Our robot line needs a main-axis joint motor: a flat servo motor with holding brake, absolute encoder and input pinion for the joint's reducer.
We need 3,000 a year at a middle price; reliability matters more than the last saving.

1. Ratings: 4.5 kW at 2,000 rpm, 21.5 N m continuous, 55 N m peak, 3,000 rpm maximum, from a 200 V three-phase servo drive. No fan; air up to 40 °C.
2. Seat on the robot: 200 mm bore, four M12 on a 235 mm circle, face 220 mm square with corners cut to 270 mm across. A stuck motor must come off without levers.
3. Room: 200 mm behind the seat; 180 mm from the axis on the connector side.
4. Mass below 28 kg.
5. Pinion: 13 teeth, module 1.75, 20°, shift +0.3, meshing between 69 and 80 mm above the seat; tip below 100 mm. The reducer's seal runs on 41 mm diameter, 35 to 40 mm up. Below it is a well 80 mm wide and 32 mm deep. No play between shaft and pinion on reversal; pinion replaceable with the motor closed.
6. Evenly spaced planets leave 784 N across the shaft at the teeth and 294 N along it. Bearing life 20,000 hours.
7. Brake holds 30 N m without power and releases on 24 V less 10 %.
8. Position kept over many turns, at least 16 bits a turn, 5 V and RS-485.
9. Power plug: MS type, shell 24, insert 24-11. The encoder cable must withstand a 50 N pull.
10. IP65 except at the shaft, which faces reducer grease.

We have casting, moulding, sheet-metal, machining, gear-cutting, heat-treatment, winding and assembly capacity, and the usual suppliers of motor components.

**Design reasoning**

**1. What the brief comes down to**

Power and torque agree: 21.5 N m × 209 rad/s = 4.5 kW. Three loads size the structure: 55 N m peak, 784 N across the shaft at the teeth, and a brake that must hold with a worn lining. The hardest limit is 200 mm of length for motor, brake and encoder together.

**2. A wide rotor instead of a long one**

Torque follows rotor diameter squared times length. I take a rotor 120 mm over its band and a stack 55 mm long. The gap shear is 21.5 / (2π × 0.06² × 0.055) = 17 kPa, moderate for a motor without a fan. An 80 mm rotor would need 55 × (120/80)² = 124 mm of stack and bring the motor to about 245 mm. It loses on length.

The brake sits behind the rotor, with its front inside the ring of end windings; the encoder follows. The total is 176 mm behind the seat.

**3. Windings and magnets**

- Twelve slots and eight poles allow one short coil per tooth. The stator is 110 one-piece sheets of 0.5 mm M400-50A. Separate teeth would pack more copper, but a closed ring is stiff and round when shrunk into a frame, and the air gap is only 1 mm. The price is a 4 mm lane in each slot for the winding needle.
- Each coil has 88 turns of 1.12 mm wire, with four coils in parallel per phase. At 5.9 A and 0.29 Ω cold, twelve coils lose 120 W, or about 160 W hot.
- Cogging repeats every 15° (360/24). Two magnet rows turned 7.5° apart cancel its main part.
- At 3,000 rpm a 38 g magnet pulls outwards with 0.038 × 0.057 × 314² = 214 N. The 0.4 mm glass band carries a row at 8 × 214 / (2π × 27.5 × 0.4) = 25 MPa, even without the adhesive.

**4. Housing: heat out, weight down**

Iron for the frame and front bracket would add about 5 kg and leave hardly any margin below 28 kg, so both are aluminium.

- **Frame, 6063-T6:** extruded, because its fins and tie-bolt ways run along its length. The stator, 200.3 mm outside, is shrunk into a 200 mm bore at 150 °C. With both at 100 °C at least 0.06 mm of interference remains, which should hold about 500 N m. A pin only clocks the stack.
- **Front bracket, A356:** poured in a gravity die because its flange is 13 mm of solid metal. Four M12 threads in its corners take jacking screws.
- **Rear bracket, cover and connector box, A380:** thin-walled, so pressure die-cast.

Four M6 × 100 bolts clamp the frame between the brackets. At 5 kN each, friction holds 4 × 5,000 × 0.15 × 0.1 = 300 N m. Shrinking widens the frame's ends, so both registers are bored afterwards, true to the stator.

**5. Shaft and bearings**

The bearing centres are 110 mm apart and the load acts at the middle of the mesh, 91 mm ahead of the front one, which carries 784 × 201/110 = 1,430 N. A sealed 6208 fixes the shaft there. With 294 N along the shaft and 200 N of spring preload taken as adding, its equivalent load is 1.79 kN. Life is (30.7/1.79)³ = about 5,000 million turns: 28,000 h at 3,000 rpm.

Aluminium would grow about 0.07 mm away from the 80 mm bearing over 80 K, so the bearing sits in a steel sleeve. A sealed 6205 floats in the brake yoke's steel bore on a wave spring.

**6. A pinion that can be changed but cannot rattle**

A pinion cut on the shaft has no play, but changing it means opening the motor. A key allows a change, but reversals work it loose. I clamp the pinion with two taper rings. Six M5 screws at 6 N m draw it towards a holding plate with about 42 kN; the rings should then carry 165 N m, three times the peak. The 71 mm flange fits the well, and the screw heads end 28.5 mm above the seat.

With two planets, each tooth carries 55 / (0.01138 × 2) = 2,420 N. Over the 11 mm of mesh and with a form factor of 3 that is about 380 MPa, which calls for case-hardened 16MnCr5. It is turned, hobbed, hardened and ground on its seats.

**7. A brake that fails safe**

Six springs of 203 N press a splined bakelite disc between two steel faces at a mean radius of 48 mm. At a friction of 0.28 this holds 2 × 1,218 × 0.048 × 0.28 = 33 N m. Wear that opens the gap from 0.15 to 0.35 mm takes off about 10 N a spring and leaves 31 N m.

Ground spacers (13.75 mm), a ground armature (7.6) and a faced disc (6) set the gap to 0.11–0.19 mm without adjustment; the end plate's bending adds to it. The coil gives 950 × 21.6 V / 45 Ω = 456 ampere-turns hot. In ideal iron that pulls about 1,400 N across 0.35 mm, against 1,160 N of worn springs; the iron's share has to be worked out. A moulded ring keeps most of the lining's dust off the winding.

**8. Encoder, leads and sealing**

An encoder without bearings would make its reading gap depend on the motor's added lengths. I buy a 17-bit multi-turn unit with its own bearings. It slides on a 10 mm stub; a leaf spring stops it turning and takes up run-out.

Phase and brake leads pass through a rubber-lined window into the connector box. Earth has its own screw on bare frame metal. The encoder has its own receptacle, and a steel bracket holds its cable.

O-rings close the frame's ends and gaskets close the cover, box and receptacles. Metal seats set the squeeze of the cover and box gaskets to a fifth. An FKM lip seal faces the grease.

**9. Making and assembly**

1. Bond the stator stack, fit insulators, wind, solder on the connection board and varnish.
2. Heat the frame, drop the stator in, cool, and bore both registers.
3. Build the rotor: core, magnets, band, brake hub and rear bearing.
4. Press the sleeve into the front bracket and bore it to size. Fit bearing, retainer, rotor, circlip and seal.
5. Lower the frame over the rotor on a guide.
6. Build the brake with its disc centred on a plug and screw it into the rear bracket.
7. Energise the brake and fit the rear end: bearing first, then spline, then register. Tighten the tie bolts.
8. Fit the encoder, tighten its set screw last, store its zero and close the cover.
9. Fit the box, receptacle and cable bracket, then the pinion. Check its run-out.

For service, the encoder comes out from behind and the pinion from the front. The brake needs the rear end off.

**10. Check against the brief**

| Need | Verdict |
|---|---|
| 4.5 kW, 21.5 N m, no fan | To be tested in air at 40 °C; estimated 22 N m with the motor at 90 °C, a temperature still to be confirmed by a heat balance |
| 55 N m peak | To be tested; estimated 57 N m with the motor at 90 °C. A drive with 85 A peak would give about 56 N m cold but only 52.5 N m hot, so the drive must supply 100 A peak, still to be asked of the buyer: even if saturation takes half of the gain, that gives 52.5 × (1 + 0.5 × 15/85) = 57 N m hot. The magnets' resistance to demagnetising at 100 A is to be tested too |
| 3,000 rpm on 200 V | To be tested; estimated 182 V |
| Seat and removal | Met: spigot 200 h7, four 13.5 mm holes on 235 mm, 220 mm square cut to 270 mm; jacking threads in the flange, their strength still to be calculated |
| 200 mm behind, 180 mm to the side | Met by the motor alone: 176 and 160 mm, without the mating plugs. The power plug has 39 mm beyond the receptacle's flange; choose an angled one that fits, or ask for more room |
| Below 28 kg | Met: 25 kg at most |
| Pinion | Met: full teeth from 68.5 to 80 mm, tip at 89 mm, 41 mm seal track from 28 to 43 mm; clamp to be proved by torque test |
| 20,000 h | Fatigue life met by calculation: 28,000 h at top speed; the grease's life in the sealed bearings to be tested |
| Brake holds 30 N m | To be tested; calculated 31 N m worn, at a friction of 0.28. Springs 4 % weak would miss, so their force needs a tolerance |
| Release at 21.6 V | To be tested |
| Encoder | Met: 17 bits, multi-turn, 5 V, RS-485; a 3.6 V battery in the cabinet keeps the count |
| Power plug | Met: MS3102A24-11P, 46 A for 23.5 A rated |
| 50 N cable pull | Met by calculation in the bracket, 113 MPa against a yield of 355; the tie's grip to be tested |
| IP65 | To be tested |
| Middle price | Not costed; pieces and tools to be priced for 3,000 a year |

Trade-offs I accept, and points still open:

- The bearing life depends on planets that balance. One single gear at rated torque would cut it to about 5,000 h at 2,000 rpm.
- The pinion's flanks stay as hardened, without honing.
- Less than 2 mm of metal is left beside the jacking threads at the flange's corners. Open: the push-off force they bear must be calculated.
- The play of the three registers alone can set the rear bearing about 0.1 mm off centre, which puts about 0.2 mm of run-out on the mounting face. This isn't settled: the buyer must say what tilt the planets bear, or the rear end must be trued and pinned.
- The brake's spline has 0.2 mm of play, or 0.4° at the shaft, and the armature has another 0.6 mm on its spacers.
- The tooth insulator's mould closes on faces at half a degree, which will wear.

design.py (build123d, millimetres) builds the pieces and their assembly, and ends with product, the parts list, where each made piece names the folder of its shop programs. Its other words: bodies: what moves as one, the first standing still; joins: how the copies of a body hold; joints: a tree, each at 0 in the pose drawn; holds_by: the pair that keeps a setting, or hand, or load; flexible: thin and springy; stops: copies that meet at the end of a range; springs: their two ends; cables: drawn only; order: each copy with the way it comes from, and how far; show: about six seconds of the product at work; stands: false if it is held, hung or bolted down; mounted: what a wall, door or bench holds; part_of: the larger machine; in_place: wound, tied or threaded where it sits; yearly: how many are made in a year; spec: the ratings, loads, sizes and flows of such a product; drives: what moves each axis; tolerances: datums, sizes and fits that matter, by piece. Part 1 of 2:

FILE: design.py
"""Flat AC servo motor for a robot's main axis: 4.5 kW, 2000 rpm, spring brake, absolute encoder, clamped input pinion."""
from functools import cache
from math import acos, asin, cos, degrees, dist, pi, radians, sin, sqrt, tan

from build123d import *


# ---------------------------------------------------------------- sizes
DRAFT = 2  # on all castings
SLOPE = tan(radians(DRAFT))
STOCK, POURED_STOCK = 0.7, 1.2  # on machined faces of die castings, of the gravity casting
LEAD_IN = 0.5
GLUE = 0.04  # play of a bonded seat
SLIP, CLOSE = 0.01, 0.02  # play of a register (H7/js7, drawn home by its screws), of a hub on the shaft
TIGHT, KEY_TIGHT = 0.05, 0.03  # interference of a ring or hub on the shaft, of a key in its seat P9
CLEAR = {3: 3.4, 4: 4.5, 5: 5.5, 6: 6.6}  # clearance holes
PITCH = {3: 0.5, 4: 0.7, 5: 0.8, 6: 1.0, 12: 1.75}
SINK_D = 9.2  # countersink for ISO 10642 M4
GASKET_T, GASKET_GAP = 1.5, 1.2  # of cover and box: as cut, as squeezed between metal seats
FLANGE_GASKET_T, FLANGE_GASKET_GAP = 1, 0.8  # of the receptacles

# Front bracket; its flange is the 220 mm servo flange: spigot 200 h7, four holes for M12 on 235
# Its solid flange is poured in a gravity die and not pressure die-cast
Z_FACE = 176  # length behind the mounting face
FLANGE, FLANGE_D, FLANGE_T = 220, 270, 13
SPIGOT_D, SPIGOT_BORE, SPIGOT_H = 200, 190, 4
MOUNT_PCD, MOUNT_D = 235, 13.5
JACK_AT, JACK_D, JACK_OUT, JACK_L = (100, 78), 12, 4, 20
DISH_Z, WEB_T = 1, 7
FACE_BOSS_D, FACE_RIB_W, FACE_RIB_Z, FACE_BLEND = 75, 10, 2.5, 0.8
SEAL_BORE, SEAL_D, SEAL_W, SEAL_TRACK = 40, 62, 7, 39.9  # DIN 3760 lip seal; the bearing passes over its track
SEAL_STOP_D, SEAL_STOP_T = 56, 1.5  # lets the spread circlip pass
FRONT_BORE, FRONT_D, FRONT_W = 40, 80, 18  # bearing 6208
SLEEVE_D, SLEEVE_L, SLEEVE_TIGHT = 86, 17.5, 0.1  # its steel seat, which stays tight in the warm casting
FRONT_DEPTH, FRONT_RELIEF_D, FRONT_BOSS_D = 7.5, 72, 98
RETAINER_D, RETAINER_T, RETAINER_PCD, RETAINER_NIP, LUG_D = 107, 3.04, 95, 0.2, 12
INNER_RIBS, INNER_RIB_W = 8, 6
REGISTER_H, REGISTER_WALL = 4, 4.5

# Frame
FRAME, FRAME_D, FRAME_L = 218, 216, 87
PANEL_W, PANEL_STOCK = 55, 0.4  # the panel under the connector box is milled flat
FINS = [(-21, 3, 116), (21, 3, 116), (29.5, 4.5, 122), (-36, 3, 111), (36, 3, 111)]  # on each side: angle, width, tip radius
FIN_TIP, FIN_ROOT = 1.2, 0.8  # radii
FLUTES, FLUTE_W, FLUTE_DEPTH = 432, 1.2, 0.1  # the fine reeding of the round wall, counted all round
TIE_ANGLE, TIE_R, TIE_BOSS_W, TIE_BOSS_R, TIE_L = -30, 115, 16, 121.5, 100
TIE_PORT = 7.5  # the tie bolts' ways stay as extruded, with room for the profile's tolerance
FRAME_BORE, FRAME_REAR_BORE, REGISTER_STEP = 196, 201, 0.5  # both registers are bored out of their step after the stator is shrunk in
CORD, GLAND_W, GLAND_H = 2, 2.7, 1.55  # O-rings at both ends
WINDOW_W, WINDOW_H, WINDOW_Y, WINDOW_R, WALL_CUT = 33, 10, -2, 3.5, 12  # for the leads, about the box's centre
GROMMET_T, GROMMET_L = 1.2, 8.8
LABEL_W, LABEL_H, LABEL_T, LABEL_DOWN = 35, 36, 0.2, 59
Z_FRAME = Z_FACE - FLANGE_T - FRAME_L

SLOTS, SHEETS, SHEET_T = 12, 110, 0.5
STATOR_D, STATOR_BORE, TOOTH_W, SHOE_X, YOKE_X, SLOT_MOUTH = 200, 122, 17, 65, 88, 4.5
SHRINK_FIT = 0.3  # in the frame at 150 C; with both at 100 C, 0.06 or more is left and holds 500 N m
PIN_D, PIN_L, PIN_UP, NOTCH_W, NOTCH_H = 4, 10, 6, 5, 2  # a groove along the whole stack runs over the pin, which clocks it
STACK, Z_STACK = SHEETS * SHEET_T, 89
LINER_T, SADDLE_T, CHEEK_T, CHEEK_H, LINER_DRAFT = 0.8, 1.5, 1.6, 13.5, 0.5
CHEEK_W = (30.5, 42)  # at the shoe, at the yoke; they leave a lane of 4 for the needle
END_TURN = (7.5, 11)
LEAD_D, LEAD_X, LEAD_Y, LEAD_HOLE = 1.12, 83, 4.5, 1.4
RING_D, RING_BORE, RING_T = 190, 138, 2  # connection board; its joints lie 4 from each other and from earth
PHASE_PITCH, PHASE_R, PHASE_HOLE = 9, 90, 2.8
BRAKE_LEAD_X, BRAKE_LEAD_W, RING_NOTCH_R = 17, 5, 88
Z_RING = Z_STACK - CHEEK_H - RING_T

# Rotor: 8 poles in two rows
POLES, SKEW = 8, 7.5
CORE_D, CORE_SEAT, CORE_HOLE_D, CORE_HOLE_PCD = 108, 45, 10, 74
MAGNET_T, MAGNET_EDGE, MAGNET_ARC, BAND_T = 5.6, 2, 43, 0.4
BALANCE_D, BALANCE_T = 100, 2.5
CORE_KEY = (14, 9, 40, 5.5)  # DIN 6885 A: width, height, length, depth in the shaft
HUB_KEY = (10, 8, 16, 5)
COLLAR_D, HUB_SEAT, WAIST_D, TAIL_D = 49, 36, 32, 24
Z_SHAFT, STUB_D, STUB_L, FLAT_L, FLAT_DEPTH = 4, 10, 28, 7, 0.5  # the encoder's end
CLIP_D, CLIP_T, CLIP_GROOVE, CLIP_OUT = 37.5, 1.75, 1.85, 46  # DIN 471 40 x 1.75
SHAFT_D, SHAFT_OUT = 35, 30

# Rear bracket
PLATE_T, EAR_W, EAR_D = 5, 141, 247
BOX_RELIEF_W, BOX_RELIEF = 49, 1.2  # keeps the plate's edge off the connector box's foot
REAR_DISH, CUP_BORE, CUP_MOUTH, CUP_WALL, FLOOR_T, YOKE_SEAT_H, REAR_HOLE_D = 8, 130, 141, 4, 6, 4, 30
Z_YOKE = 37
POST_R, POST_D, POST_H = 30, 7, 3
PAD_D, PAD_AT = 10, [(13, -84), (33, -83)]
Z_FLOOR = Z_YOKE - FLOOR_T

# Rear bearing; it floats on a wave spring in the steel bore of the brake's yoke
REAR_BORE, REAR_D, REAR_W = 25, 52, 15  # bearing 6205
WAVE_BORE, WAVE_D, WAVE_H = 43, 51.5, 5
Z_REAR = Z_YOKE + WAVE_H

# Brake; six springs of 203 N hold 41 N m at a friction of 0.35 and 33 N m at 0.28
# The gap is 0.11 to 0.19 when new, and the hot coil at 21.6 V frees the brake until it has worn to 0.35
YOKE_D, YOKE_H = 126, 28
COIL_BORE, COIL_D, COIL_DEPTH, LEAD_SLOT_H = 76, 102, 21, 8
BRAKE_R, SPRING_R, SPACER_ANGLE, YOKE_SCREW_ANGLE = 58, 57, 30, 90
DOWEL_AT, DOWEL_IN, DOWEL_PLAY = (0, 33), 5, 0.1  # clocks the yoke in the rear bracket
SPRINGS, SPRING_D, SPRING_WIRE, SPRING_COILS, SPRING_FREE, POCKET_D, POCKET_H = 6, 9, 1.8, 6, 22.4, 9.6, 18
AIR_GAP, ARMATURE_T, DISC_T, END_PLATE_T = 0.15, 7.6, 6, 4.4
ARMATURE_D, ARMATURE_BORE, END_PLATE_BORE, SPACER_D, SPACER_PLAY = 124, 54, 76, 9, 0.6
DISC_D, LINING_BORE, DISC_RELIEF, DISC_STOCK = 106, 86, 0.5, 0.3
DISC_BOSS_D, DISC_BOSS_H = 70, 3.5  # lengthens the spline, inside the end plate
SPLINE_M, SPLINE_Z, SPLINE_L, SPLINE_PLAY, SPLINE_LEAD_IN = 1.5, 38, 11.5, 0.2, 1  # the rear bearing passes through the disc
BRAKE_HUB_L, BRAKE_NECK_D = 19, 48
DUST_T, DUST_L, DUST_LAP, DUST_STRETCH = 1.2, 19, 3, 0.5  # the ring that keeps the lining's dust in
SEAL_WASHER = (5.7, 9, 1)  # bore, outside, thickness
SPACER_L = AIR_GAP + ARMATURE_T + DISC_T
Z_POLE = Z_YOKE + YOKE_H
Z_BRAKE_HUB = Z_POLE + 1

# Encoder: an aligned unit on its own bearings; it slides on the shaft, and its leaf spring takes up run-out and end float
ENCODER_D, ENCODER_H, HOLLOW_D, ENCODER_COLLAR_D, ENCODER_COLLAR_H = 48, 19, 14, 18, 6
LEAF_W, LEAF_T, LEAF_HOLE, SOCKET, SOCKET_UP = 8, 0.3, 3.4, (9, 3, 4.5), 12
COVER_D, COVER_WALL, COVER_LIP, COVER_FLANGE_T, COVER_SCREW_R, COVER_EAR_D, COVER_PAD_D = 84, 2.5, 2, 4, 49, 11, 9
NOSE_W, NOSE_Y, NOSE_Z, NOSE_WALL = 29, 55, 3.5, 4.5
SIGNAL_Z, SIGNAL_FLANGE, SIGNAL_PITCH, SIGNAL_T, SIGNAL_HOLE = 16.5, 22, 16, 3, 13
COVER_H = Z_FLOOR - GASKET_GAP
Z_ENCODER = Z_FLOOR - 1 - ENCODER_H
SET_SCREW_Z = -0.5 - ENCODER_COLLAR_H / 2

# Connector box; its mouth fits a receptacle MS3102 of shell size 24
Z_BOX, BOX_H, BOX_ROOF, BOX_STEP, BOX_CORNER = 88, 28, 26, 7, 3
BOX_POCKET, BOX_FLOOR, BOX_BOSS_D = 38, 3, 7.5
BOX_CORES, BOX_CORE_D, BOX_CORE_H = [(x, y) for x in (-18, 18) for y in (-18, 21)], 4.5, 16  # in the corners
ISLAND_W, ISLAND_H, ISLAND_Y, ISLAND_R = 36, 23.5, 3.25, 2  # the foot's bare metal seat round window and screws
BOX_GROOVE_W, BOX_GASKET_W = 3, 2
BOX_SCREW_X, BOX_SCREW_Y = (-12.5, 0, 12.5), 8.5  # the middle one is the earth screw
EARTH_OPENING, EARTH_LUG_T, EARTH_BARREL_Y = 10, 0.8, -5.4  # the lug lies on the bare frame, in an opening of the box's floor
EARTH_WASHER, SHELL_WASHER = (4.3, 8, 0.5), (3.2, 6, 0.4)  # serrated, so that they bite through to the metal
MS_FLANGE, MS_PITCH, MS_T, MS_THREAD, MS_BORE, MS_L = 44.5, 34.9, 3, 38.1, 33.5, 19
MS_BACK_D, MS_BACK_L, MS_INSERT = 35, 5, 4
PHASE_PINS = [(x, 0) for x in (8.7, 0, -8.7)]  # D, E, F of insert 24-11
SMALL_PINS = [(x, y) for y in (-8, 8) for x in (5.8, 0, -5.8)]  # A, B, C beside the key, then G, H, I
PHASE_PIN_D, SMALL_PIN_D, CUP_L = 3.6, 2.4, 5

# Cable bracket
TIN_T, TIN_R = 1.52, 1.5
TONGUE_X, TONGUE_Y, TONGUE_Z, LIP_Y = (6, 45), -130, 63, -109
LIP_H = 6.5
RELIEF_W, RELIEF_DEPTH = 2, 1.6
FOOT_X, FOOT_Y, FOOT_Z, STEP_Y = 49, -76, 53, -95
TIE_SLOT = (34.5, -113, 8, 4)  # centre, length, width

# Pinion and its clamp; six screws at 6 N m press with 42 kN, and the rings then carry 165 N m
HUB_D, HUB_PCD, HUB_SCREWS = 71, 61, 6
HOLDER_UP, HOLDER_T, HOLDER_BEVEL, HUB_GAP, HUB_T = 3.5, 8.5, 2, 2, 9.5
STEP_D, STEP_H, NECK_D, NECK_H, CONE_H, TEETH_H, TIP_D, TIP_H = 50, 3.5, 41, 16.5, 11.5, 26, 18.5, 8
MODULE, TEETH, SHIFT, PRESSURE, BACKLASH = 1.75, 13, 0.3, 20, 0.1
FULL_DEPTH_L, RUN_OUT_R, RUN_OUT_ANGLE = 12.5, 26, 50  # the gaps run out on the hob's radius
CENTRE_D, SHOULDER_R = 5, 0.8
TAPER_D, TAPER_L, TAPER_SET, TAPER_SLOPE, TAPER_DEPTH = 40, 6, 1, 0.3, 8  # locking element 35 x 40
GEAR_D = MODULE * (TEETH + 2 + 2 * SHIFT)
PINION_L = HUB_T + STEP_H + NECK_H + CONE_H + TEETH_H + TIP_H
Z_HOLDER = Z_FACE + HOLDER_UP
Z_PINION = Z_HOLDER + HOLDER_T + HUB_GAP
PINION_BORE_L = Z_FACE + SHAFT_OUT - Z_PINION
Z_FRONT = Z_FACE - FRONT_DEPTH - FRONT_W


# ---------------------------------------------------------------- helpers
def polar(r, angle):
    return r * cos(radians(angle)), r * sin(radians(angle))


def circle_of(r, count, first=0):
    return [polar(r, first + 360 * k / count) for k in range(count)]


def square_of(pitch):
    return circle_of(pitch / sqrt(2), 4, 45)


def chamfered(points):
    """An outline in which each corner (r, z, c) is broken by c."""
    out = []
    for k, p in enumerate(points):
        if len(p) == 2:
            out.append(p)
            continue
        for q in (points[k - 1], points[(k + 1) % len(points)]):
            share = p[2] / dist(p[:2], q[:2])
            out.append((p[0] + (q[0] - p[0]) * share, p[1] + (q[1] - p[1]) * share))
    return out


def half_section(points, plane=Plane.XZ):
    """The sketch that a round piece is revolved from."""
    with BuildSketch() as sketch:
        Polygon(*chamfered(points), align=None)
    return plane * sketch.sketch


def cast_section(points):
    """The sketch that a round casting is revolved from; each corner (r, z, radius) is rounded."""
    with BuildSketch() as sketch:
        Polygon(*[p[:2] for p in points], align=None)
        for r, z, radius in (p for p in points if len(p) == 3):
            fillet(sketch.vertices().sort_by_distance((r, z, 0))[0], radius)
    return Plane.XZ * sketch.sketch


def ring_section(bore, d, h, edge=LEAD_IN):
    return [(bore / 2, 0, edge), (d / 2, 0, edge), (d / 2, h, edge), (bore / 2, h, edge)]


def hole_sketch(places, d, z=0.0):
    with BuildSketch() as sketch:
        with Locations(*places):
            Circle(d / 2)
    return Plane.XY.offset(z) * sketch.sketch


def tapped_section(size, depth):
    """A blind tapped hole from z = 0 down: thread, then the tap drill with its flat end."""
    core = (size - PITCH[size]) / 2
    return [(0, 0), (size / 2, 0), (size / 2, -depth), (core, -depth), (core, -drilled(size, depth)), (0, -drilled(size, depth))]


def drilled(size, depth):
    return depth + 1.6 * PITCH[size]


@cache
def tapped(size, depth):
    with BuildPart() as hole:
        revolve(half_section(tapped_section(size, depth)), Axis.Z)
    return hole.part


def from_below(places, z):
    return [Location((x, y, z), (180, 0, 0)) for x, y in places]


def gap_flank(module, teeth, shift, low, high, play=0.0, steps=5):
    """Points on the involute flank of the tooth gap that lies on +x."""
    angle = radians(PRESSURE)
    base = module * teeth / 2 * cos(angle)
    points = []
    for k in range(steps + 1):
        r = low + (high - low) * k / steps
        roll = acos(min(1, base / r))
        half = (pi / 2 - 2 * shift * tan(angle) + play / module) / teeth - (tan(angle) - angle) + (tan(roll) - roll)
        points.append((r * cos(half), r * sin(half)))
    return points


def mirrored(points):
    return [(x, -y) for x, y in reversed(points)]


MOUNT_HOLES = circle_of(MOUNT_PCD / 2, 4, 45)
JACK_HOLES = [(JACK_AT[0], JACK_AT[1]), (-JACK_AT[1], JACK_AT[0]), (-JACK_AT[0], -JACK_AT[1]), (JACK_AT[1], -JACK_AT[0])]
TIE_HOLES = circle_of(TIE_R, 4, TIE_ANGLE)
RETAINER_HOLES = circle_of(RETAINER_PCD / 2, 4, 45)
COVER_HOLES = circle_of(COVER_SCREW_R, 4, 45)
POSTS = circle_of(POST_R, 2)
SPACERS = circle_of(BRAKE_R, 3, SPACER_ANGLE)
YOKE_HOLES = circle_of(BRAKE_R, 3, YOKE_SCREW_ANGLE)
SPRING_HOLES = circle_of(SPRING_R, SPRINGS)
HUB_HOLES = circle_of(HUB_PCD / 2, HUB_SCREWS)
BOX_HOLES = [(x, BOX_SCREW_Y) for x in BOX_SCREW_X]
PHASE_HOLES = [(k * PHASE_PITCH, -PHASE_R) for k in (1, 0, -1)]  # U, V, W
LEAD_HOLES = [(LEAD_X * c - side * LEAD_Y * s, LEAD_X * s + side * LEAD_Y * c) for c, s in circle_of(1, SLOTS) for side in (1, -1)]
TAP_DEPTH = {"tie": 9.6, "retainer": 10.2, "post": 6, "pad": 8, "box": 7.5, "spacer": 8.5, "yoke": 11.5}

# ---------------------------------------------------------------- housing
SEAL_Z = FACE_RIB_Z - SEAL_W
FRONT_BOSS_Z = -FRONT_DEPTH - FRONT_W + RETAINER_NIP
FRONT_REGISTER_R = (FRAME_BORE - SLIP) / 2
FRONT_RIM_R = FRAME_BORE / 2 - REGISTER_WALL
# What the lathe leaves of the front bracket, in four runs; z = 0 is the mounting face
FRONT_SEAL_BORE = [(SEAL_D / 2 + 2, SPIGOT_H), (SEAL_D / 2, FACE_RIB_Z - LEAD_IN), (SEAL_D / 2, SEAL_Z), (SEAL_STOP_D / 2, SEAL_Z)]
FRONT_BEARING_BORE = [(SLEEVE_D / 2, FRONT_BOSS_Z, LEAD_IN), (SLEEVE_D / 2, -FRONT_DEPTH), (FRONT_RELIEF_D / 2, -FRONT_DEPTH),
                      (FRONT_RELIEF_D / 2, SEAL_Z - SEAL_STOP_T), (SEAL_STOP_D / 2, SEAL_Z - SEAL_STOP_T)]
FRONT_SPIGOT = [(SPIGOT_D / 2, SPIGOT_H, LEAD_IN), (SPIGOT_D / 2, 0), (FLANGE_D / 2 + 2, 0)]
FRONT_REGISTER = [(FRONT_REGISTER_R, -FLANGE_T - REGISTER_H, LEAD_IN), (FRONT_REGISTER_R, -FLANGE_T), (FLANGE_D / 2 + 2, -FLANGE_T)]


def face_rib():
    """A flat rib of the front face along -y, with blended edges and feet."""
    half, sunk = FACE_RIB_W / 2, DISH_Z - 1
    side = [(half - 0.3, FACE_RIB_Z, FACE_BLEND), (half, DISH_Z, FACE_BLEND), (half + 1.5, DISH_Z), (half + 1.5, sunk)]
    section = cast_section([*side, *[(-x, *rest) for x, *rest in reversed(side)]])
    with BuildPart() as rib:
        extrude(Pos(0, 3 - FACE_BOSS_D / 2) * section, amount=(SPIGOT_BORE - FACE_BOSS_D) / 2 + 5, dir=(0, -1, 0))
    return rib.part


@cache
def front_casting():
    stock = POURED_STOCK
    under, boss_end, rim_end = DISH_Z - WEB_T, FRONT_BOSS_Z - stock, -FLANGE_T - REGISTER_H - stock
    neck, bore, rib = SEAL_STOP_D / 2 - stock, SLEEVE_D / 2 - stock, face_rib()
    with BuildPart() as casting:
        with BuildSketch(Plane.XY.offset(stock)):
            Rectangle(FLANGE, FLANGE)
            Circle(FLANGE_D / 2, mode=Mode.INTERSECT)
        extrude(amount=-FLANGE_T - 2 * stock, taper=DRAFT)
        extrude(hole_sketch([(0, 0)], FRAME_BORE - 3), amount=FLANGE, both=True, mode=Mode.SUBTRACT)
        revolve(cast_section([
            (neck, SEAL_Z + stock), (SEAL_D / 2 - stock - 7 * SLOPE, SEAL_Z + stock, 1.5), (SEAL_D / 2 - stock, FACE_RIB_Z),
            (FACE_BOSS_D / 2 - 0.3, FACE_RIB_Z, FACE_BLEND), (FACE_BOSS_D / 2, DISH_Z, FACE_BLEND),
            (SPIGOT_BORE / 2 - 0.3, DISH_Z, 1.5), (SPIGOT_BORE / 2, SPIGOT_H + stock),
            (SPIGOT_D / 2 + stock, SPIGOT_H + stock), (SPIGOT_D / 2 + stock + 0.2, stock, 2), (SPIGOT_D / 2 + 5, stock),
            (SPIGOT_D / 2 + 5, -FLANGE_T - stock), (FRONT_REGISTER_R + stock + 0.2, -FLANGE_T - stock, 2),
            (FRONT_REGISTER_R + stock, rim_end), (FRONT_RIM_R, rim_end), (FRONT_RIM_R - (under - rim_end) * SLOPE, under, 4),
            (FRONT_BOSS_D / 2 + (under - boss_end) * SLOPE, under, 4), (FRONT_BOSS_D / 2, boss_end), (bore, boss_end),
            (bore - FRONT_W * SLOPE, -FRONT_DEPTH - stock, 2), (neck + 0.3, -FRONT_DEPTH - stock)]), Axis.Z)
        with PolarLocations(0, 4, 45):
            add(rib)
        # ribs behind the web and lugs for the retainer's screws
        with BuildSketch(Plane.XY.offset(under)):
            with PolarLocations((FRONT_BOSS_D / 2 + FRONT_RIM_R) / 2, INNER_RIBS, 180 / INNER_RIBS):
                Rectangle(FRONT_RIM_R - FRONT_BOSS_D / 2 + 4, INNER_RIB_W)
        extrude(amount=-FLANGE_T - under, taper=DRAFT)
        extrude(hole_sketch(RETAINER_HOLES, LUG_D, under), amount=boss_end - under, taper=DRAFT)
    return casting.part


def make_front_bracket():
    step = FRONT_BOSS_D / 2 + 15
    turned = [*FRONT_SPIGOT, *FRONT_REGISTER[::-1], (step, -FLANGE_T - REGISTER_H), (step, FRONT_BOSS_Z), *FRONT_BEARING_BORE, *FRONT_SEAL_BORE[::-1]]
    with BuildPart() as bracket:
        add(front_casting())
        revolve(half_section(turned), Axis.Z, mode=Mode.INTERSECT)
        extrude(hole_sketch(MOUNT_HOLES, MOUNT_D), amount=-FLANGE_T, mode=Mode.SUBTRACT)
        extrude(hole_sketch(JACK_HOLES, JACK_D), amount=-FLANGE_T, mode=Mode.SUBTRACT)
        with Locations(from_below(TIE_HOLES, -FLANGE_T)):
            add(tapped(6, TAP_DEPTH["tie"]), mode=Mode.SUBTRACT)
        with Locations(from_below(RETAINER_HOLES, FRONT_BOSS_Z)):
            add(tapped(4, TAP_DEPTH["retainer"]), mode=Mode.SUBTRACT)
    return bracket.part


SLEEVE_SECTION = ring_section(FRONT_D, SLEEVE_D + SLEEVE_TIGHT, SLEEVE_L)


def make_bearing_sleeve():  # its bore is sized last, after pressing in, true to the bracket's spigot
    with BuildPart() as sleeve:
        revolve(half_section(SLEEVE_SECTION), Axis.Z)
    return sleeve.part


def frame_mouth(d):
    """The O-ring's gland and the register d at one end of the frame, as (radius, depth)."""
    r = d / 2
    return [(r + GLAND_W, 0), (r + GLAND_W, GLAND_H), (r, GLAND_H, 0.3), (r, REGISTER_H), (r - REGISTER_STEP, REGISTER_H + REGISTER_STEP)]


STATOR_SEAT = [(r, Z_STACK + STACK - Z_FRAME) for r in (STATOR_D / 2, FRAME_BORE / 2 - REGISTER_STEP)]
FRAME_BORING = [*frame_mouth(FRAME_REAR_BORE), *STATOR_SEAT, *[(r, FRAME_L - depth, *edge) for r, depth, *edge in reversed(frame_mouth(FRAME_BORE))]]
PIN_Z = Z_STACK + PIN_UP - Z_FRAME
RIBS = [*FINS, (TIE_ANGLE, TIE_BOSS_W, TIE_BOSS_R)]


def flute_angles():
    """The flutes of one side, where neither panel, fin nor boss stands."""
    taken = [(angle, degrees(asin((width + 2 * FIN_ROOT + FLUTE_W) / FRAME_D))) for angle, width, _ in (*RIBS, (0, PANEL_W, 0))]
    places = [360 * (k + 0.5) / FLUTES - 45 for k in range(FLUTES // 4)]
    return [place for place in places if all(abs(place - angle) > half for angle, half in taken)]


@cache
def frame_profile(stock=0.0):
    """The extrusion's outline, with stock on the connector's panel."""
    flute_r = (FLUTE_W ** 2 / 4 + FLUTE_DEPTH ** 2) / (2 * FLUTE_DEPTH)
    with BuildSketch() as profile:
        Circle(FRAME_D / 2)
        for angle, width, tip in RIBS:
            with PolarLocations(tip - 10, 4, angle):
                RectangleRounded(20, width, FIN_TIP)
        Rectangle(FRAME, FRAME, mode=Mode.INTERSECT)
        RectangleRounded(FRAME, PANEL_W, FIN_TIP)
        with Locations((0, -stock / 2)):
            RectangleRounded(PANEL_W, FRAME + stock, FIN_TIP)
        fillet([v for v in profile.vertices() if abs(dist((v.X, v.Y), (0, 0)) - FRAME_D / 2) < 0.001], FIN_ROOT)
        with Locations([place for angle in flute_angles() for place in circle_of(FRAME_D / 2 + flute_r - FLUTE_DEPTH, 4, angle)]):
            Circle(flute_r, mode=Mode.SUBTRACT)
    return profile.sketch


def window_sketch(inset=0.0):
    with BuildSketch() as window:
        with Locations((0, WINDOW_Y)):
            RectangleRounded(WINDOW_W - 2 * inset, WINDOW_H - 2 * inset, WINDOW_R - inset)
    return window.sketch


def grommet_room():
    with BuildPart() as room:
        extrude(window_sketch(GROMMET_T), amount=-GROMMET_L, taper=LINER_DRAFT)
    return room.part


def make_lead_grommet():  # lines the frame's window
    with BuildPart() as grommet:
        extrude(window_sketch(), amount=-GROMMET_L, taper=LINER_DRAFT)
        add(grommet_room(), mode=Mode.SUBTRACT)
    return grommet.part


def make_frame():
    panel = Plane((0, -FRAME / 2, Z_BOX - Z_FRAME), (1, 0, 0), (0, -1, 0))
    with BuildPart() as frame:
        extrude(frame_profile(), amount=FRAME_L)
        revolve(half_section([(0, 0), *FRAME_BORING, (0, FRAME_L)]), Axis.Z, mode=Mode.SUBTRACT)
        extrude(hole_sketch(TIE_HOLES, TIE_PORT), amount=FRAME_L, mode=Mode.SUBTRACT)
        extrude(panel * window_sketch(), amount=-WALL_CUT, mode=Mode.SUBTRACT)
        extrude(panel * hole_sketch(BOX_HOLES, 4), amount=-WALL_CUT, mode=Mode.SUBTRACT)
        with BuildSketch(Plane((0, FRAME / 2, PIN_Z), (1, 0, 0), (0, 1, 0))):  # for the stator's pin
            Circle((PIN_D - 0.02) / 2)
        extrude(amount=-WALL_CUT, mode=Mode.SUBTRACT)
    return frame.part


# Rear bracket; z = 0 is the face that meets the frame
REAR_REGISTER_R, REAR_RIM_R = (FRAME_REAR_BORE - SLIP) / 2, STATOR_D / 2 - 3
SEAT_Z, FLOOR_Z, POST_Z, PAD_Z = (z - Z_FRAME for z in (Z_YOKE, Z_FLOOR, Z_FLOOR - POST_H, FOOT_Z))
REAR_REGISTER = [(REAR_REGISTER_R, REGISTER_H, LEAD_IN), (REAR_REGISTER_R, 0), (EAR_D / 2 + 2, 0)]
REAR_BORING = [(YOKE_D / 2 + 1 + LEAD_IN, SEAT_Z + YOKE_SEAT_H + 1), (YOKE_D / 2, SEAT_Z + YOKE_SEAT_H - LEAD_IN), (YOKE_D / 2, SEAT_Z), (REAR_HOLE_D / 2 - 1, SEAT_Z)]


def cup_radius(z):
    """The inside of the cup round the brake, which widens toward its mouth."""
    foot = SEAT_Z + YOKE_SEAT_H
    return (CUP_BORE + (CUP_MOUTH - CUP_BORE) * (z - foot) / (-REAR_DISH - foot)) / 2


@cache
def rear_casting():
    under, seat_top = -REAR_DISH - PLATE_T, SEAT_Z + YOKE_SEAT_H
    with BuildPart() as casting:
        with BuildSketch(Plane.XY.offset(STOCK)):
            Rectangle(FRAME, EAR_W)
            Rectangle(EAR_W, FRAME)
            Circle(EAR_D / 2, mode=Mode.INTERSECT)
            Circle(FRAME / 2 - 0.3)
            with Locations((0, -FRAME / 2)):
                Rectangle(BOX_RELIEF_W, 2 * BOX_RELIEF, mode=Mode.SUBTRACT)
        extrude(amount=-PLATE_T - STOCK, taper=DRAFT)
        extrude(hole_sketch([(0, 0)], STATOR_D - 2), amount=FRAME, both=True, mode=Mode.SUBTRACT)
        revolve(cast_section([
            (REAR_HOLE_D / 2, SEAT_Z + STOCK), (YOKE_D / 2 - STOCK - 0.2, SEAT_Z + STOCK, 0.8), (YOKE_D / 2 - STOCK, seat_top), (CUP_BORE / 2, seat_top, 1),
            (CUP_MOUTH / 2, -REAR_DISH, 2.5), (REAR_RIM_R - 0.5, -REAR_DISH, 1.5), (REAR_RIM_R, REGISTER_H + STOCK), (REAR_REGISTER_R + STOCK, REGISTER_H + STOCK),
            (REAR_REGISTER_R + STOCK + 0.2, STOCK, 0.8), (REAR_REGISTER_R + 5, STOCK), (REAR_REGISTER_R + 5, -PLATE_T), (REAR_REGISTER_R + 1, -PLATE_T, 2),
            (REAR_REGISTER_R + 0.5, under, 4), (cup_radius(under) + CUP_WALL, under, 2), (cup_radius(FLOOR_Z) + CUP_WALL, FLOOR_Z, 3), (REAR_HOLE_D / 2 + 0.3, FLOOR_Z)]), Axis.Z)
        # posts for the encoder's leaf spring and pads for the cable bracket
        extrude(hole_sketch(POSTS, POST_D + 0.2, FLOOR_Z), amount=-POST_H, taper=DRAFT)
        extrude(hole_sketch(PAD_AT, PAD_D, under), amount=PAD_Z - under, taper=DRAFT)
        fillet([e for e in casting.edges().filter_by(GeomType.CIRCLE) if abs(e.radius - PAD_D / 2) < 0.01], 1.5)
    return casting.part


def make_rear_bracket():
    top, rim = REGISTER_H + 2, EAR_D / 2 + 2
    with BuildPart() as bracket:
        add(rear_casting())
        revolve(half_section([(REAR_RIM_R - 2, top), (REAR_RIM_R - 2, REGISTER_H), *REAR_REGISTER, (rim, top)]), Axis.Z, mode=Mode.SUBTRACT)
        revolve(half_section([(0, REAR_BORING[0][1]), *REAR_BORING, (0, SEAT_Z)]), Axis.Z, mode=Mode.SUBTRACT)
        extrude(hole_sketch(TIE_HOLES, CLEAR[6]), amount=-PLATE_T, mode=Mode.SUBTRACT)
        extrude(hole_sketch(YOKE_HOLES, CLEAR[5], SEAT_Z), amount=-FLOOR_T, mode=Mode.SUBTRACT)
        extrude(hole_sketch([DOWEL_AT], PIN_D + DOWEL_PLAY, SEAT_Z), amount=-FLOOR_T, mode=Mode.SUBTRACT)
        extrude(hole_sketch(COVER_HOLES, 4, SEAT_Z), amount=-FLOOR_T, mode=Mode.SUBTRACT)
        with Locations(from_below(POSTS, POST_Z)):
            add(tapped(3, TAP_DEPTH["post"]), mode=Mode.SUBTRACT)
        with Locations(from_below(PAD_AT, PAD_Z)):
            add(tapped(4, TAP_DEPTH["pad"]), mode=Mode.SUBTRACT)
    return bracket.part


def cover_outline(inset, ears=False):
    """The encoder cover's plan at its rim, drawn in by inset."""
    with BuildSketch() as plan:
        Circle(COVER_D / 2 - inset)
        with Locations((0, -NOSE_Y / 2)):
            RectangleRounded(NOSE_W - 2 * inset, NOSE_Y - 2 * inset, 3)
        if ears:
            with PolarLocations(COVER_SCREW_R / 2, 4, 45):
                SlotCenterToCenter(COVER_SCREW_R, COVER_EAR_D)
    return plan.sketch


def nose_room():
    with BuildSketch() as room:
        with Locations((0, -(NOSE_Y - NOSE_WALL - 1) / 2)):
            RectangleRounded(NOSE_W - 2 * COVER_WALL, NOSE_Y - NOSE_WALL - 1, 2)
    return room.sketch


@cache
def cover_casting():
    lean, r = COVER_H * SLOPE, COVER_D / 2
    with BuildPart() as casting:
        revolve(cast_section([(0, 0), (r - lean, 0, 5), (r, COVER_H), (0, COVER_H)]), Axis.Z)
        with BuildSketch(Plane.XY.offset(COVER_H)):
            with Locations((0, -(NOSE_Y + 1.5) / 2)):
                RectangleRounded(NOSE_W, NOSE_Y + 1.5, 2)
        extrude(amount=NOSE_Z - COVER_H, taper=DRAFT)
        extrude(Plane.XY.offset(COVER_H) * cover_outline(-COVER_LIP, ears=True), amount=-COVER_FLANGE_T, taper=DRAFT)
        extrude(hole_sketch(COVER_HOLES, COVER_PAD_D, COVER_H), amount=GASKET_GAP, taper=2 * DRAFT)  # seats that set the gasket's squeeze
        revolve(cast_section([(0, COVER_WALL), (r - lean - COVER_WALL, COVER_WALL, 2.5), (r - COVER_WALL, COVER_H), (0, COVER_H)]), Axis.Z, mode=Mode.SUBTRACT)
        extrude(Plane.XY.offset(COVER_H) * nose_room(), amount=NOSE_Z + COVER_WALL - COVER_H, taper=DRAFT, mode=Mode.SUBTRACT)
    return casting.part


def make_encoder_cover():
    nose = Plane((0, -NOSE_Y, SIGNAL_Z), (1, 0, 0), (0, -1, 0))
    with BuildPart() as cover:
        add(cover_casting())
        with BuildSketch(nose):  # the receptacle's seat
            Rectangle(2 * NOSE_W, 2 * COVER_H + 10)
        extrude(amount=5, mode=Mode.SUBTRACT)
        extrude(nose * hole_sketch([(0, 0)], SIGNAL_HOLE), amount=-NOSE_WALL - 3, mode=Mode.SUBTRACT)
        extrude(nose * hole_sketch(square_of(SIGNAL_PITCH), 3), amount=-NOSE_WALL - 3, mode=Mode.SUBTRACT)
        extrude(hole_sketch(COVER_HOLES, CLEAR[4], COVER_H + GASKET_GAP), amount=-COVER_FLANGE_T - GASKET_GAP, mode=Mode.SUBTRACT)
    return cover.part


def cover_gasket_sketch():
    with BuildSketch() as gasket:
        add(cover_outline(-COVER_LIP))
        Circle(COVER_D / 2 - COVER_WALL, mode=Mode.SUBTRACT)
        add(nose_room(), mode=Mode.SUBTRACT)
    return gasket.sketch


def make_cover_gasket():
    with BuildPart() as gasket:
        extrude(cover_gasket_sketch(), amount=GASKET_T)
    return gasket.part


def box_section(z):
    """The connector box across its axis, z from the frame: the roof slopes from BOX_STEP on."""
    half = MS_FLANGE / 2 + (BOX_H - z) * SLOPE
    roof = BOX_ROOF - z * SLOPE if z <= BOX_STEP else half
    with BuildSketch() as section:
        with Locations((0, (roof - half) / 2)):
            RectangleRounded(2 * half, roof + half, BOX_CORNER)
    return Plane.XY.offset(z) * section.sketch


def island_ring(width):
    """A band round the box's seat."""
    with BuildSketch() as band:
        with Locations((0, ISLAND_Y)):
            RectangleRounded(ISLAND_W + 2 * width, ISLAND_H + 2 * width, ISLAND_R + width)
            RectangleRounded(ISLAND_W, ISLAND_H, ISLAND_R, mode=Mode.SUBTRACT)
    return band.sketch


@cache
def box_casting():
    with BuildPart() as casting:
        loft([box_section(z) for z in (0, BOX_STEP, BOX_H)], ruled=True)
        with BuildSketch(Plane.XY.offset(BOX_H)):
            Rectangle(BOX_POCKET, BOX_POCKET)
            with Locations(*square_of(MS_PITCH)):
                Circle(BOX_BOSS_D / 2, mode=Mode.SUBTRACT)
        extrude(amount=BOX_FLOOR - BOX_H, taper=DRAFT, mode=Mode.SUBTRACT)
        fillet(casting.edges().filter_by_position(Axis.Z, BOX_FLOOR - 0.01, BOX_FLOOR + 0.01), 0.8)
        with BuildSketch(Plane.XY.offset(BOX_FLOOR)):
            add(window_sketch())
            with Locations((0, (BOX_SCREW_Y + WINDOW_Y + 1) / 2)):
                SlotCenterToCenter(BOX_SCREW_Y - WINDOW_Y - 1, EARTH_OPENING, rotation=90)
        extrude(amount=-BOX_FLOOR, taper=2 * DRAFT, mode=Mode.SUBTRACT)
        extrude(island_ring(BOX_GROOVE_W), amount=GASKET_GAP, mode=Mode.SUBTRACT)
        extrude(hole_sketch(BOX_CORES, BOX_CORE_D), amount=BOX_CORE_H, taper=1.5 * DRAFT, mode=Mode.SUBTRACT)
    return casting.part


def make_connector_box():
    with BuildPart() as box:
        add(box_casting())
        extrude(hole_sketch(BOX_HOLES[::2], CLEAR[4]), amount=BOX_FLOOR, mode=Mode.SUBTRACT)
        with Locations([(x, y, BOX_H) for x, y in square_of(MS_PITCH)]):
            add(tapped(3, TAP_DEPTH["box"]), mode=Mode.SUBTRACT)
    return box.part


def make_box_gasket():
    with BuildPart() as gasket:
        extrude(island_ring(BOX_GASKET_W), amount=GASKET_T)
    return gasket.part


def label_sketch():
    with BuildSketch() as label:
        RectangleRounded(LABEL_W, LABEL_H, 1)
    return label.sketch


def make_rating_label():
    with BuildPart() as label:
        extrude(label_sketch(), amount=LABEL_T)
    return label.part


def make_cable_bracket():
    """A stepped tongue with a lip and a slot for the tie of the encoder's cable; z = 0 is the tongue's top."""
    rise, mid, (left, right) = FOOT_Z - TONGUE_Z, TIN_R + TIN_T / 2, TONGUE_X
    lip_root = right - TIN_T - TIN_R
    with BuildPart() as bracket:
        with BuildSketch(Plane.YZ.offset(left)):
            with BuildLine():
                FilletPolyline((TONGUE_Y, -TIN_T / 2), (STEP_Y, -TIN_T / 2), (STEP_Y, rise - TIN_T / 2), (FOOT_Y, rise - TIN_T / 2), radius=mid)
            trace(line_width=TIN_T)
        extrude(amount=FOOT_X - left)
        with BuildSketch(Plane.XY.offset(1)):
            with Locations((lip_root, LIP_Y)):
                Rectangle(FOOT_X, -TONGUE_Y, align=(Align.MIN, Align.MAX))
            with Locations((lip_root - RELIEF_DEPTH, LIP_Y)):
                Rectangle(FOOT_X, RELIEF_W, align=Align.MIN)
            with Locations(TIE_SLOT[:2]):
                RectangleRounded(*TIE_SLOT[2:], 1)
        extrude(amount=-3, mode=Mode.SUBTRACT)
        with BuildSketch(Plane.XZ.offset(-LIP_Y)):
            with BuildLine():
                FilletPolyline((lip_root - 1, -TIN_T / 2), (right - TIN_T / 2, -TIN_T / 2), (right - TIN_T / 2, LIP_H - TIN_T), radius=mid)
            trace(line_width=TIN_T)
        extrude(amount=LIP_Y - TONGUE_Y)
        extrude(hole_sketch(PAD_AT, CLEAR[4], rise), amount=-TIN_T, mode=Mode.SUBTRACT)
    return bracket.part


def retainer_sketch():
    with BuildSketch() as plate:
        Circle(RETAINER_D / 2)
        Circle(FRONT_RELIEF_D / 2, mode=Mode.SUBTRACT)
    return plate.sketch


def make_bearing_retainer():
    with BuildPart() as retainer:
        extrude(retainer_sketch(), amount=RETAINER_T)
        with Locations([(x, y, RETAINER_T) for x, y in RETAINER_HOLES]):
            CounterSinkHole(CLEAR[4] / 2, SINK_D / 2, counter_sink_angle=90)
    return retainer.part


# ---------------------------------------------------------------- stator
def slot_outline():
    """Corners (x, y, radius) of the slot between the tooth on +x and the next."""
    half = 180 / SLOTS
    c, s = polar(1, half)
    mouth = lambda r: (r * c + SLOT_MOUTH / 2 * s, r * s - SLOT_MOUTH / 2 * c)
    side = [(*mouth(STATOR_BORE / 2 - 2), 0.5), (*mouth((SHOE_X - SLOT_MOUTH / 2 * s) / c), 0.5), (SHOE_X, TOOTH_W / 2, 0.5), (YOKE_X, TOOTH_W / 2, 0.5)]
    c2, s2 = polar(1, 2 * half)
    return [*side, (YOKE_X, YOKE_X * s / c, 3), *[(x * c2 + y * s2, x * s2 - y * c2, r) for x, y, r in reversed(side)]]


def make_stator_lamination():
    corners = slot_outline()
    with BuildSketch() as slot:
        Polygon(*[p[:2] for p in corners], align=None)
        for x, y, radius in corners:
            fillet(slot.vertices().sort_by_distance((x, y, 0))[0], radius)
    with BuildPart() as lamination:
        with BuildSketch():
            Circle((STATOR_D + SHRINK_FIT) / 2)
            Circle(STATOR_BORE / 2, mode=Mode.SUBTRACT)
            with PolarLocations(0, SLOTS):
                add(slot.sketch, mode=Mode.SUBTRACT)
            with Locations((0, STATOR_D / 2)):
                RectangleRounded(NOTCH_W, 2 * NOTCH_H, 0.5, mode=Mode.SUBTRACT)
        extrude(amount=SHEET_T)
    return lamination.part


LINER_L, LINER_PLAY = STACK / 2 - 0.1, 0.15
LINER_LEAN = (LINER_L + SADDLE_T) * tan(radians(LINER_DRAFT))
BOBBIN_L = YOKE_X - SHOE_X - 2 * LINER_PLAY
TOOTH_X = (SHOE_X + YOKE_X) / 2


def tooth_room():
    """The insulator's inside, across the tooth."""
    half = TOOTH_W / 2 + LINER_PLAY
    with BuildSketch() as room:
        Polygon((-half - LINER_LEAN, -LINER_L), (half + LINER_LEAN, -LINER_L), (half, 0), (-half, 0), align=None)
    return Plane.YZ * room.sketch


def make_tooth_insulator():
    """Half a bobbin that rides on the tooth; z = 0 is the stack's end face."""
    half = TOOTH_W / 2 + LINER_PLAY + LINER_T
    with BuildPart() as insulator:
        with BuildSketch(Plane.YZ) as saddle:
            Polygon((-half - LINER_LEAN, -LINER_L), (half + LINER_LEAN, -LINER_L), (half, SADDLE_T), (-half, SADDLE_T), align=None)
            fillet(saddle.vertices().group_by(Axis.Y)[-1], 2)
        extrude(amount=BOBBIN_L / 2 - CHEEK_T / 2, both=True)
        with BuildSketch(Plane.XY.offset(-LINER_L)):
            for side, width in zip((-1, 1), CHEEK_W):
                with Locations((side * (BOBBIN_L - CHEEK_T) / 2, 0)):
                    Rectangle(CHEEK_T, width)
        extrude(amount=LINER_L + CHEEK_H, taper=LINER_DRAFT)
        extrude(tooth_room(), amount=BOBBIN_L, both=True, mode=Mode.SUBTRACT)
    return insulator.part


def make_coil():
    """88 turns, as the room that they fill to 60 %, with both leads; the origin is the middle of the tooth."""
    inner = (TOOTH_W + 2 * (LINER_PLAY + LINER_T + LINER_LEAN), STACK + 2 * SADDLE_T)
    reach = BOBBIN_L / 2 - CHEEK_T
    with BuildPart() as coil:
        for side, width, turn in zip((-1, 1), CHEEK_W, END_TURN):
            with BuildSketch(Plane.YZ.offset(side * reach)):
                RectangleRounded(width, inner[1] + 2 * turn, turn + 1)
        loft()
        with BuildSketch(Plane.YZ):
            RectangleRounded(*inner, 2)
        extrude(amount=reach, both=True, mode=Mode.SUBTRACT)
        extrude(hole_sketch([(LEAD_X - TOOTH_X, y) for y in (-LEAD_Y, LEAD_Y)], LEAD_D, -STACK / 2 - 5), amount=4 - CHEEK_H - RING_T)
    return coil.part


def connection_outline():
    with BuildSketch() as outline:
        Circle(RING_D / 2)
        Circle(RING_BORE / 2, mode=Mode.SUBTRACT)
        with Locations((BRAKE_LEAD_X, -RING_NOTCH_R - 10)):
            SlotOverall(20, BRAKE_LEAD_W, rotation=90, mode=Mode.SUBTRACT)
    return outline.sketch


def make_connection_board():
    with BuildPart() as board:
        extrude(connection_outline(), amount=RING_T)
        extrude(hole_sketch(LEAD_HOLES, LEAD_HOLE), amount=RING_T, mode=Mode.SUBTRACT)
        extrude(hole_sketch(PHASE_HOLES, PHASE_HOLE), amount=RING_T, mode=Mode.SUBTRACT)
    return board.part


# ---------------------------------------------------------------- rotor
Z_COLLAR = Z_STACK + STACK + BALANCE_T
Z_CLIP = Z_FRONT + FRONT_W
# Steps of the shaft from the encoder's end: diameter, top
SHAFT_STEPS = [(d, z - Z_SHAFT) for d, z in [
    (STUB_D - CLOSE, Z_SHAFT + STUB_L), (TAIL_D, Z_REAR - 1), (REAR_BORE, Z_REAR + REAR_W), (WAIST_D, Z_BRAKE_HUB - 3), (HUB_SEAT + TIGHT, Z_BRAKE_HUB + BRAKE_HUB_L),
    (CORE_SEAT, Z_COLLAR), (COLLAR_D, Z_FRONT), (FRONT_BORE, Z_CLIP + 1), (SEAL_TRACK, Z_HOLDER - 1), (SHAFT_D, Z_FACE + SHAFT_OUT)]]
SHAFT_L = SHAFT_STEPS[-1][1]
KEY_SEATS = [(CORE_KEY, CORE_SEAT, Z_STACK + STACK / 2 - Z_SHAFT), (HUB_KEY, HUB_SEAT, Z_BRAKE_HUB + BRAKE_HUB_L / 2 - 0.5 - Z_SHAFT)]


def stepped(steps):
    """The outline of a stepped shaft, each outer corner with its lead-in."""
    points, z, before = [], 0, 0
    for k, (d, top) in enumerate(steps):
        after = steps[k + 1][0] if k + 1 < len(steps) else 0
        points += [(d / 2, z, min(LEAD_IN, (d - before) / 3)) if d > before else (d / 2, z), (d / 2, top, min(LEAD_IN, (d - after) / 3)) if d > after else (d / 2, top)]
        z, before = top, d
    return points


def make_shaft():
    with BuildPart() as shaft:
        revolve(half_section([(0, CENTRE_D / 2), (CENTRE_D / 2, 0), *stepped(SHAFT_STEPS), (CENTRE_D / 2, SHAFT_L), (0, SHAFT_L - CENTRE_D / 2)]), Axis.Z)
        with BuildSketch(Plane.XY.offset(Z_CLIP - Z_SHAFT)):
            Circle(FRONT_BORE)
            Circle(CLIP_D / 2, mode=Mode.SUBTRACT)
        extrude(amount=CLIP_GROOVE, mode=Mode.SUBTRACT)
        for (width, height, length, depth), seat, z in KEY_SEATS:
            with BuildSketch(Plane((seat / 2 - depth, 0, z), (0, 0, 1), (1, 0, 0))):
                SlotOverall(length, width - KEY_TIGHT)
            extrude(amount=height, mode=Mode.SUBTRACT)
        with BuildSketch():  # flat for the encoder's set screw
            with Locations((STUB_D - FLAT_DEPTH, 0)):
                Rectangle(STUB_D, STUB_D)
        extrude(amount=FLAT_L, mode=Mode.SUBTRACT)
    return shaft.part


def make_key(width, height, length, depth):
    with BuildPart() as key:
        with BuildSketch(Plane((0, 0, 0), (0, 0, 1), (1, 0, 0))):
            SlotOverall(length, width)
        extrude(amount=height)
    return key.part


def keyway_top(key, seat):
    return seat / 2 - key[3] + key[1] + 0.3


CORE_HOLES = circle_of(CORE_HOLE_PCD / 2, POLES, 180 / POLES)


def make_rotor_lamination():
    with BuildPart() as lamination:
        with BuildSketch():
            Circle(CORE_D / 2)
            Circle((CORE_SEAT + GLUE) / 2, mode=Mode.SUBTRACT)
            RectangleRounded(keyway_top(CORE_KEY, CORE_SEAT), CORE_KEY[0] + GLUE, 0.25, align=(Align.MIN, Align.CENTER), mode=Mode.SUBTRACT)
            with Locations(*CORE_HOLES):
                Circle(CORE_HOLE_D / 2, mode=Mode.SUBTRACT)
        extrude(amount=SHEET_T)
    return lamination.part


def make_magnet():
    r, half = (CORE_D + GLUE) / 2, MAGNET_ARC / 2
    with BuildPart() as magnet:
        with BuildSketch():
            with BuildLine():
                ThreePointArc(polar(r, -half), (r, 0), polar(r, half))
                Line(polar(r, half), polar(r + MAGNET_EDGE, half))
                ThreePointArc(polar(r + MAGNET_EDGE, half), (CORE_D / 2 + MAGNET_T, 0), polar(r + MAGNET_EDGE, -half))
                Line(polar(r + MAGNET_EDGE, -half), polar(r, -half))
            make_face()
        extrude(amount=STACK / 2)
    return magnet.part


def make_ring(bore, d, h, edge=0.0):
    with BuildPart() as ring:
        revolve(half_section([p if edge else p[:2] for p in ring_section(bore, d, h, edge)]), Axis.Z)
    return ring.part


def make_magnet_band():
    return make_ring(CORE_D + 2 * MAGNET_T, CORE_D + 2 * (MAGNET_T + BAND_T), STACK)

BALANCE_SECTION = [((CORE_SEAT - TIGHT) / 2, 0, 0.3), (BALANCE_D / 2, 0), (BALANCE_D / 2, BALANCE_T, 0.3), ((CORE_SEAT - TIGHT) / 2, BALANCE_T, 0.3)]  # z = 0 lies on the stack


def make_balance_ring():
    with BuildPart() as ring:
        revolve(half_section(BALANCE_SECTION), Axis.Z)
    return ring.part


# ---------------------------------------------------------------- pinion and clamp
NECK_Z = HUB_T + STEP_H
TEETH_Z = PINION_L - TIP_H
PINION_OUTSIDE = [(HUB_D / 2, 0, LEAD_IN), (HUB_D / 2, HUB_T, LEAD_IN), (STEP_D / 2, HUB_T), (STEP_D / 2, NECK_Z, 0.3), (NECK_D / 2, NECK_Z), (NECK_D / 2, NECK_Z + NECK_H),
                  (GEAR_D / 2, NECK_Z + NECK_H + CONE_H), (GEAR_D / 2, TEETH_Z, 1), (TIP_D / 2, TEETH_Z), (TIP_D / 2, PINION_L, 1)]
PINION_BORE = [(TAPER_D / 2, 0, LEAD_IN), (TAPER_D / 2, TAPER_DEPTH), ((SHAFT_D + CLOSE) / 2, TAPER_DEPTH, 0.3), ((SHAFT_D + CLOSE) / 2, PINION_BORE_L)]
ROOT_X = MODULE * (TEETH / 2 - 1.25 + SHIFT)
GAP_FLANK = gap_flank(MODULE, TEETH, SHIFT, ROOT_X + 1.1, GEAR_D / 2 + 0.1, play=BACKLASH)
RUN_OUT_Z = TEETH_Z - FULL_DEPTH_L


def gap_sketch():
    """One tooth gap of the pinion, with a full round root, open to the outside."""
    foot, (_, top) = GAP_FLANK[0], GAP_FLANK[-1]
    with BuildSketch() as gap:
        with BuildLine():
            Spline(GAP_FLANK)
            Polyline(GAP_FLANK[-1], (NECK_D / 2 - 2, top), (NECK_D / 2 - 2, -top), mirrored(GAP_FLANK)[0])
            Spline(mirrored(GAP_FLANK))
            ThreePointArc(foot, (ROOT_X, 0), (foot[0], -foot[1]))
        make_face()
    return gap.sketch


def make_pinion():
    start = Plane.XY.offset(RUN_OUT_Z) * gap_sketch()
    with BuildPart() as gap:
        extrude(start, amount=FULL_DEPTH_L + 2 * SHOULDER_R, dir=(0, 0, 1))
        revolve(start, Axis((ROOT_X + RUN_OUT_R, 0, RUN_OUT_Z), (0, -1, 0)), RUN_OUT_ANGLE)
    centre = [(CENTRE_D / 2, PINION_L), (0, PINION_L - CENTRE_D / 2)]
    with BuildPart() as pinion:
        revolve(half_section([*PINION_OUTSIDE, *centre, (0, PINION_BORE_L), *PINION_BORE[::-1]]), Axis.Z)
        shoulders = [(STEP_D / 2, HUB_T), (NECK_D / 2, NECK_Z), (TIP_D / 2, TEETH_Z)]
        fillet([e for e in pinion.edges().filter_by(GeomType.CIRCLE) if min(dist((e.radius, e.arc_center.Z), p) for p in shoulders) < 0.01], SHOULDER_R)
        with PolarLocations(0, TEETH):
            add(gap.part, mode=Mode.SUBTRACT)
        extrude(hole_sketch(HUB_HOLES, CLEAR[5]), amount=HUB_T, mode=Mode.SUBTRACT)
    return pinion.part


HOLDER_BORE = [((SHAFT_D + 0.2) / 2, HOLDER_T, 0.3), ((SHAFT_D + 0.2) / 2, 0, LEAD_IN)]
HOLDER_SECTION = [(HUB_D / 2, 0, HOLDER_BEVEL), (HUB_D / 2, HOLDER_T, 0.8), *HOLDER_BORE]


def make_holding_plate():
    with BuildPart() as plate:
        revolve(half_section(HOLDER_SECTION), Axis.Z)
        extrude(hole_sketch(HUB_HOLES, 5), amount=HOLDER_T, mode=Mode.SUBTRACT)
    return plate.part


COLLAR_L = HUB_GAP + TAPER_DEPTH - TAPER_L - TAPER_SET
COLLAR_SECTION = ring_section(SHAFT_D + 0.1, TAPER_D - 0.1, COLLAR_L, 0.3)


def make_thrust_collar():
    with BuildPart() as collar:
        revolve(half_section(COLLAR_SECTION), Axis.Z)
    return collar.part


def make_taper_ring(inner):
    """The two rings of the locking element, each from the inner ring's thick end."""
    cone = lambda z: (TAPER_D / 2 - 0.2 - z * TAPER_SLOPE, z)
    low, high, wall = (0, TAPER_L, SHAFT_D / 2) if inner else (TAPER_SET, TAPER_SET + TAPER_L, TAPER_D / 2)
    with BuildPart() as ring:
        revolve(half_section([cone(low), cone(high), (wall, high) if inner else (wall, high, 0.4), (wall, low)]), Axis.Z)
    return ring.part


# ---------------------------------------------------------------- brake
YOKE_SECTION = [(REAR_D / 2, 0, LEAD_IN), ((YOKE_D - SLIP) / 2, 0, LEAD_IN), ((YOKE_D - SLIP) / 2, YOKE_H, LEAD_IN), (REAR_D / 2, YOKE_H, 2 * LEAD_IN)]


def make_brake_yoke():
    with BuildPart() as yoke:
        revolve(half_section(YOKE_SECTION), Axis.Z)
        with BuildSketch(Plane.XY.offset(YOKE_H)):
            Circle(COIL_D / 2)
            Circle(COIL_BORE / 2, mode=Mode.SUBTRACT)
        extrude(amount=-COIL_DEPTH, mode=Mode.SUBTRACT)
        with BuildSketch(Plane.XY.offset(YOKE_H)):  # way out for the coil's leads
            with Locations((BRAKE_LEAD_X, -BRAKE_R)):
                Rectangle(BRAKE_LEAD_W, 24)
        extrude(amount=-LEAD_SLOT_H, mode=Mode.SUBTRACT)
        extrude(hole_sketch(SPRING_HOLES, POCKET_D, YOKE_H), amount=-POCKET_H, mode=Mode.SUBTRACT)
        with Locations([(x, y, YOKE_H) for x, y in SPACERS]):
            add(tapped(5, TAP_DEPTH["spacer"]), mode=Mode.SUBTRACT)
        with Locations(from_below(YOKE_HOLES, 0)):
            add(tapped(5, TAP_DEPTH["yoke"]), mode=Mode.SUBTRACT)
        extrude(hole_sketch([DOWEL_AT], PIN_D - 0.2), amount=DOWEL_IN + 1.5, mode=Mode.SUBTRACT)
        extrude(hole_sketch([DOWEL_AT], PIN_D - 0.02), amount=DOWEL_IN + 0.5, mode=Mode.SUBTRACT)
    return yoke.part


def make_brake_coil():
    return make_ring(COIL_BORE + 0.6, COIL_D - 0.6, COIL_DEPTH - 1, 0.8)


def make_brake_spring():
    return make_ring(SPRING_D - 2 * SPRING_WIRE, SPRING_D, POCKET_H + AIR_GAP)


def armature_sketch():
    with BuildSketch() as plate:
        Circle(ARMATURE_D / 2)
        Circle(ARMATURE_BORE / 2, mode=Mode.SUBTRACT)
        with PolarLocations(BRAKE_R + 5, 3, SPACER_ANGLE):  # it slides on the spacers, which take its torque
            SlotCenterToCenter(10, SPACER_D + SPACER_PLAY, mode=Mode.SUBTRACT)
    return plate.sketch


def make_brake_armature():
    with BuildPart() as armature:
        extrude(armature_sketch(), amount=ARMATURE_T)
    return armature.part


def end_plate_sketch():
    with BuildSketch() as plate:
        Circle(YOKE_D / 2)
        Circle(END_PLATE_BORE / 2, mode=Mode.SUBTRACT)
        with Locations(*SPACERS):
            Circle(CLEAR[5] / 2, mode=Mode.SUBTRACT)
    return plate.sketch


def make_brake_end_plate():
    with BuildPart() as plate:
        extrude(end_plate_sketch(), amount=END_PLATE_T)
    return plate.part


SPACER_SECTION = [(2.6, 0), (SPACER_D / 2, 0, 0.3), (SPACER_D / 2, SPACER_L, 0.3), (2.6, SPACER_L)]


def make_brake_spacer():
    with BuildPart() as spacer:
        revolve(half_section(SPACER_SECTION), Axis.Z)
    return spacer.part


DUST_R, DUST_LEAN = (YOKE_D - DUST_STRETCH) / 2, DUST_L * tan(radians(LINER_DRAFT))
DUST_INSIDE = [(DUST_R + DUST_LEAN, 0), (DUST_R, DUST_L)]


def make_dust_ring():
    with BuildPart() as ring:
        revolve(half_section([*DUST_INSIDE, *[(r + DUST_T, z) for r, z in reversed(DUST_INSIDE)]]), Axis.Z)
    return ring.part


SPLINE_D, SPLINE_ROOT = SPLINE_M * (SPLINE_Z + 2), SPLINE_M * (SPLINE_Z - 2.5)


def spline_sketch(root_d, tip_d, play):
    """The involute spline between hub and friction disc; play below zero widens the teeth."""
    flank = gap_flank(SPLINE_M, SPLINE_Z, 0, SPLINE_M * (SPLINE_Z / 2 - 0.9), tip_d / 2 + 0.2, play, steps=2)
    foot = [(root_d / 2, flank[0][1] - 0.25)] if root_d / 2 < flank[0][0] - 0.3 else []
    with BuildSketch() as gap:
        with BuildLine():
            ThreePointArc(*flank)
            Line(flank[-1], mirrored(flank)[0])
            ThreePointArc(*mirrored(flank))
            Polyline(mirrored(flank)[-1], *mirrored(foot), *foot, flank[0])
        make_face()
    with BuildSketch() as spline:
        Circle(tip_d / 2)
        with PolarLocations(0, SPLINE_Z):
            add(gap.sketch, mode=Mode.SUBTRACT)
    return spline.sketch
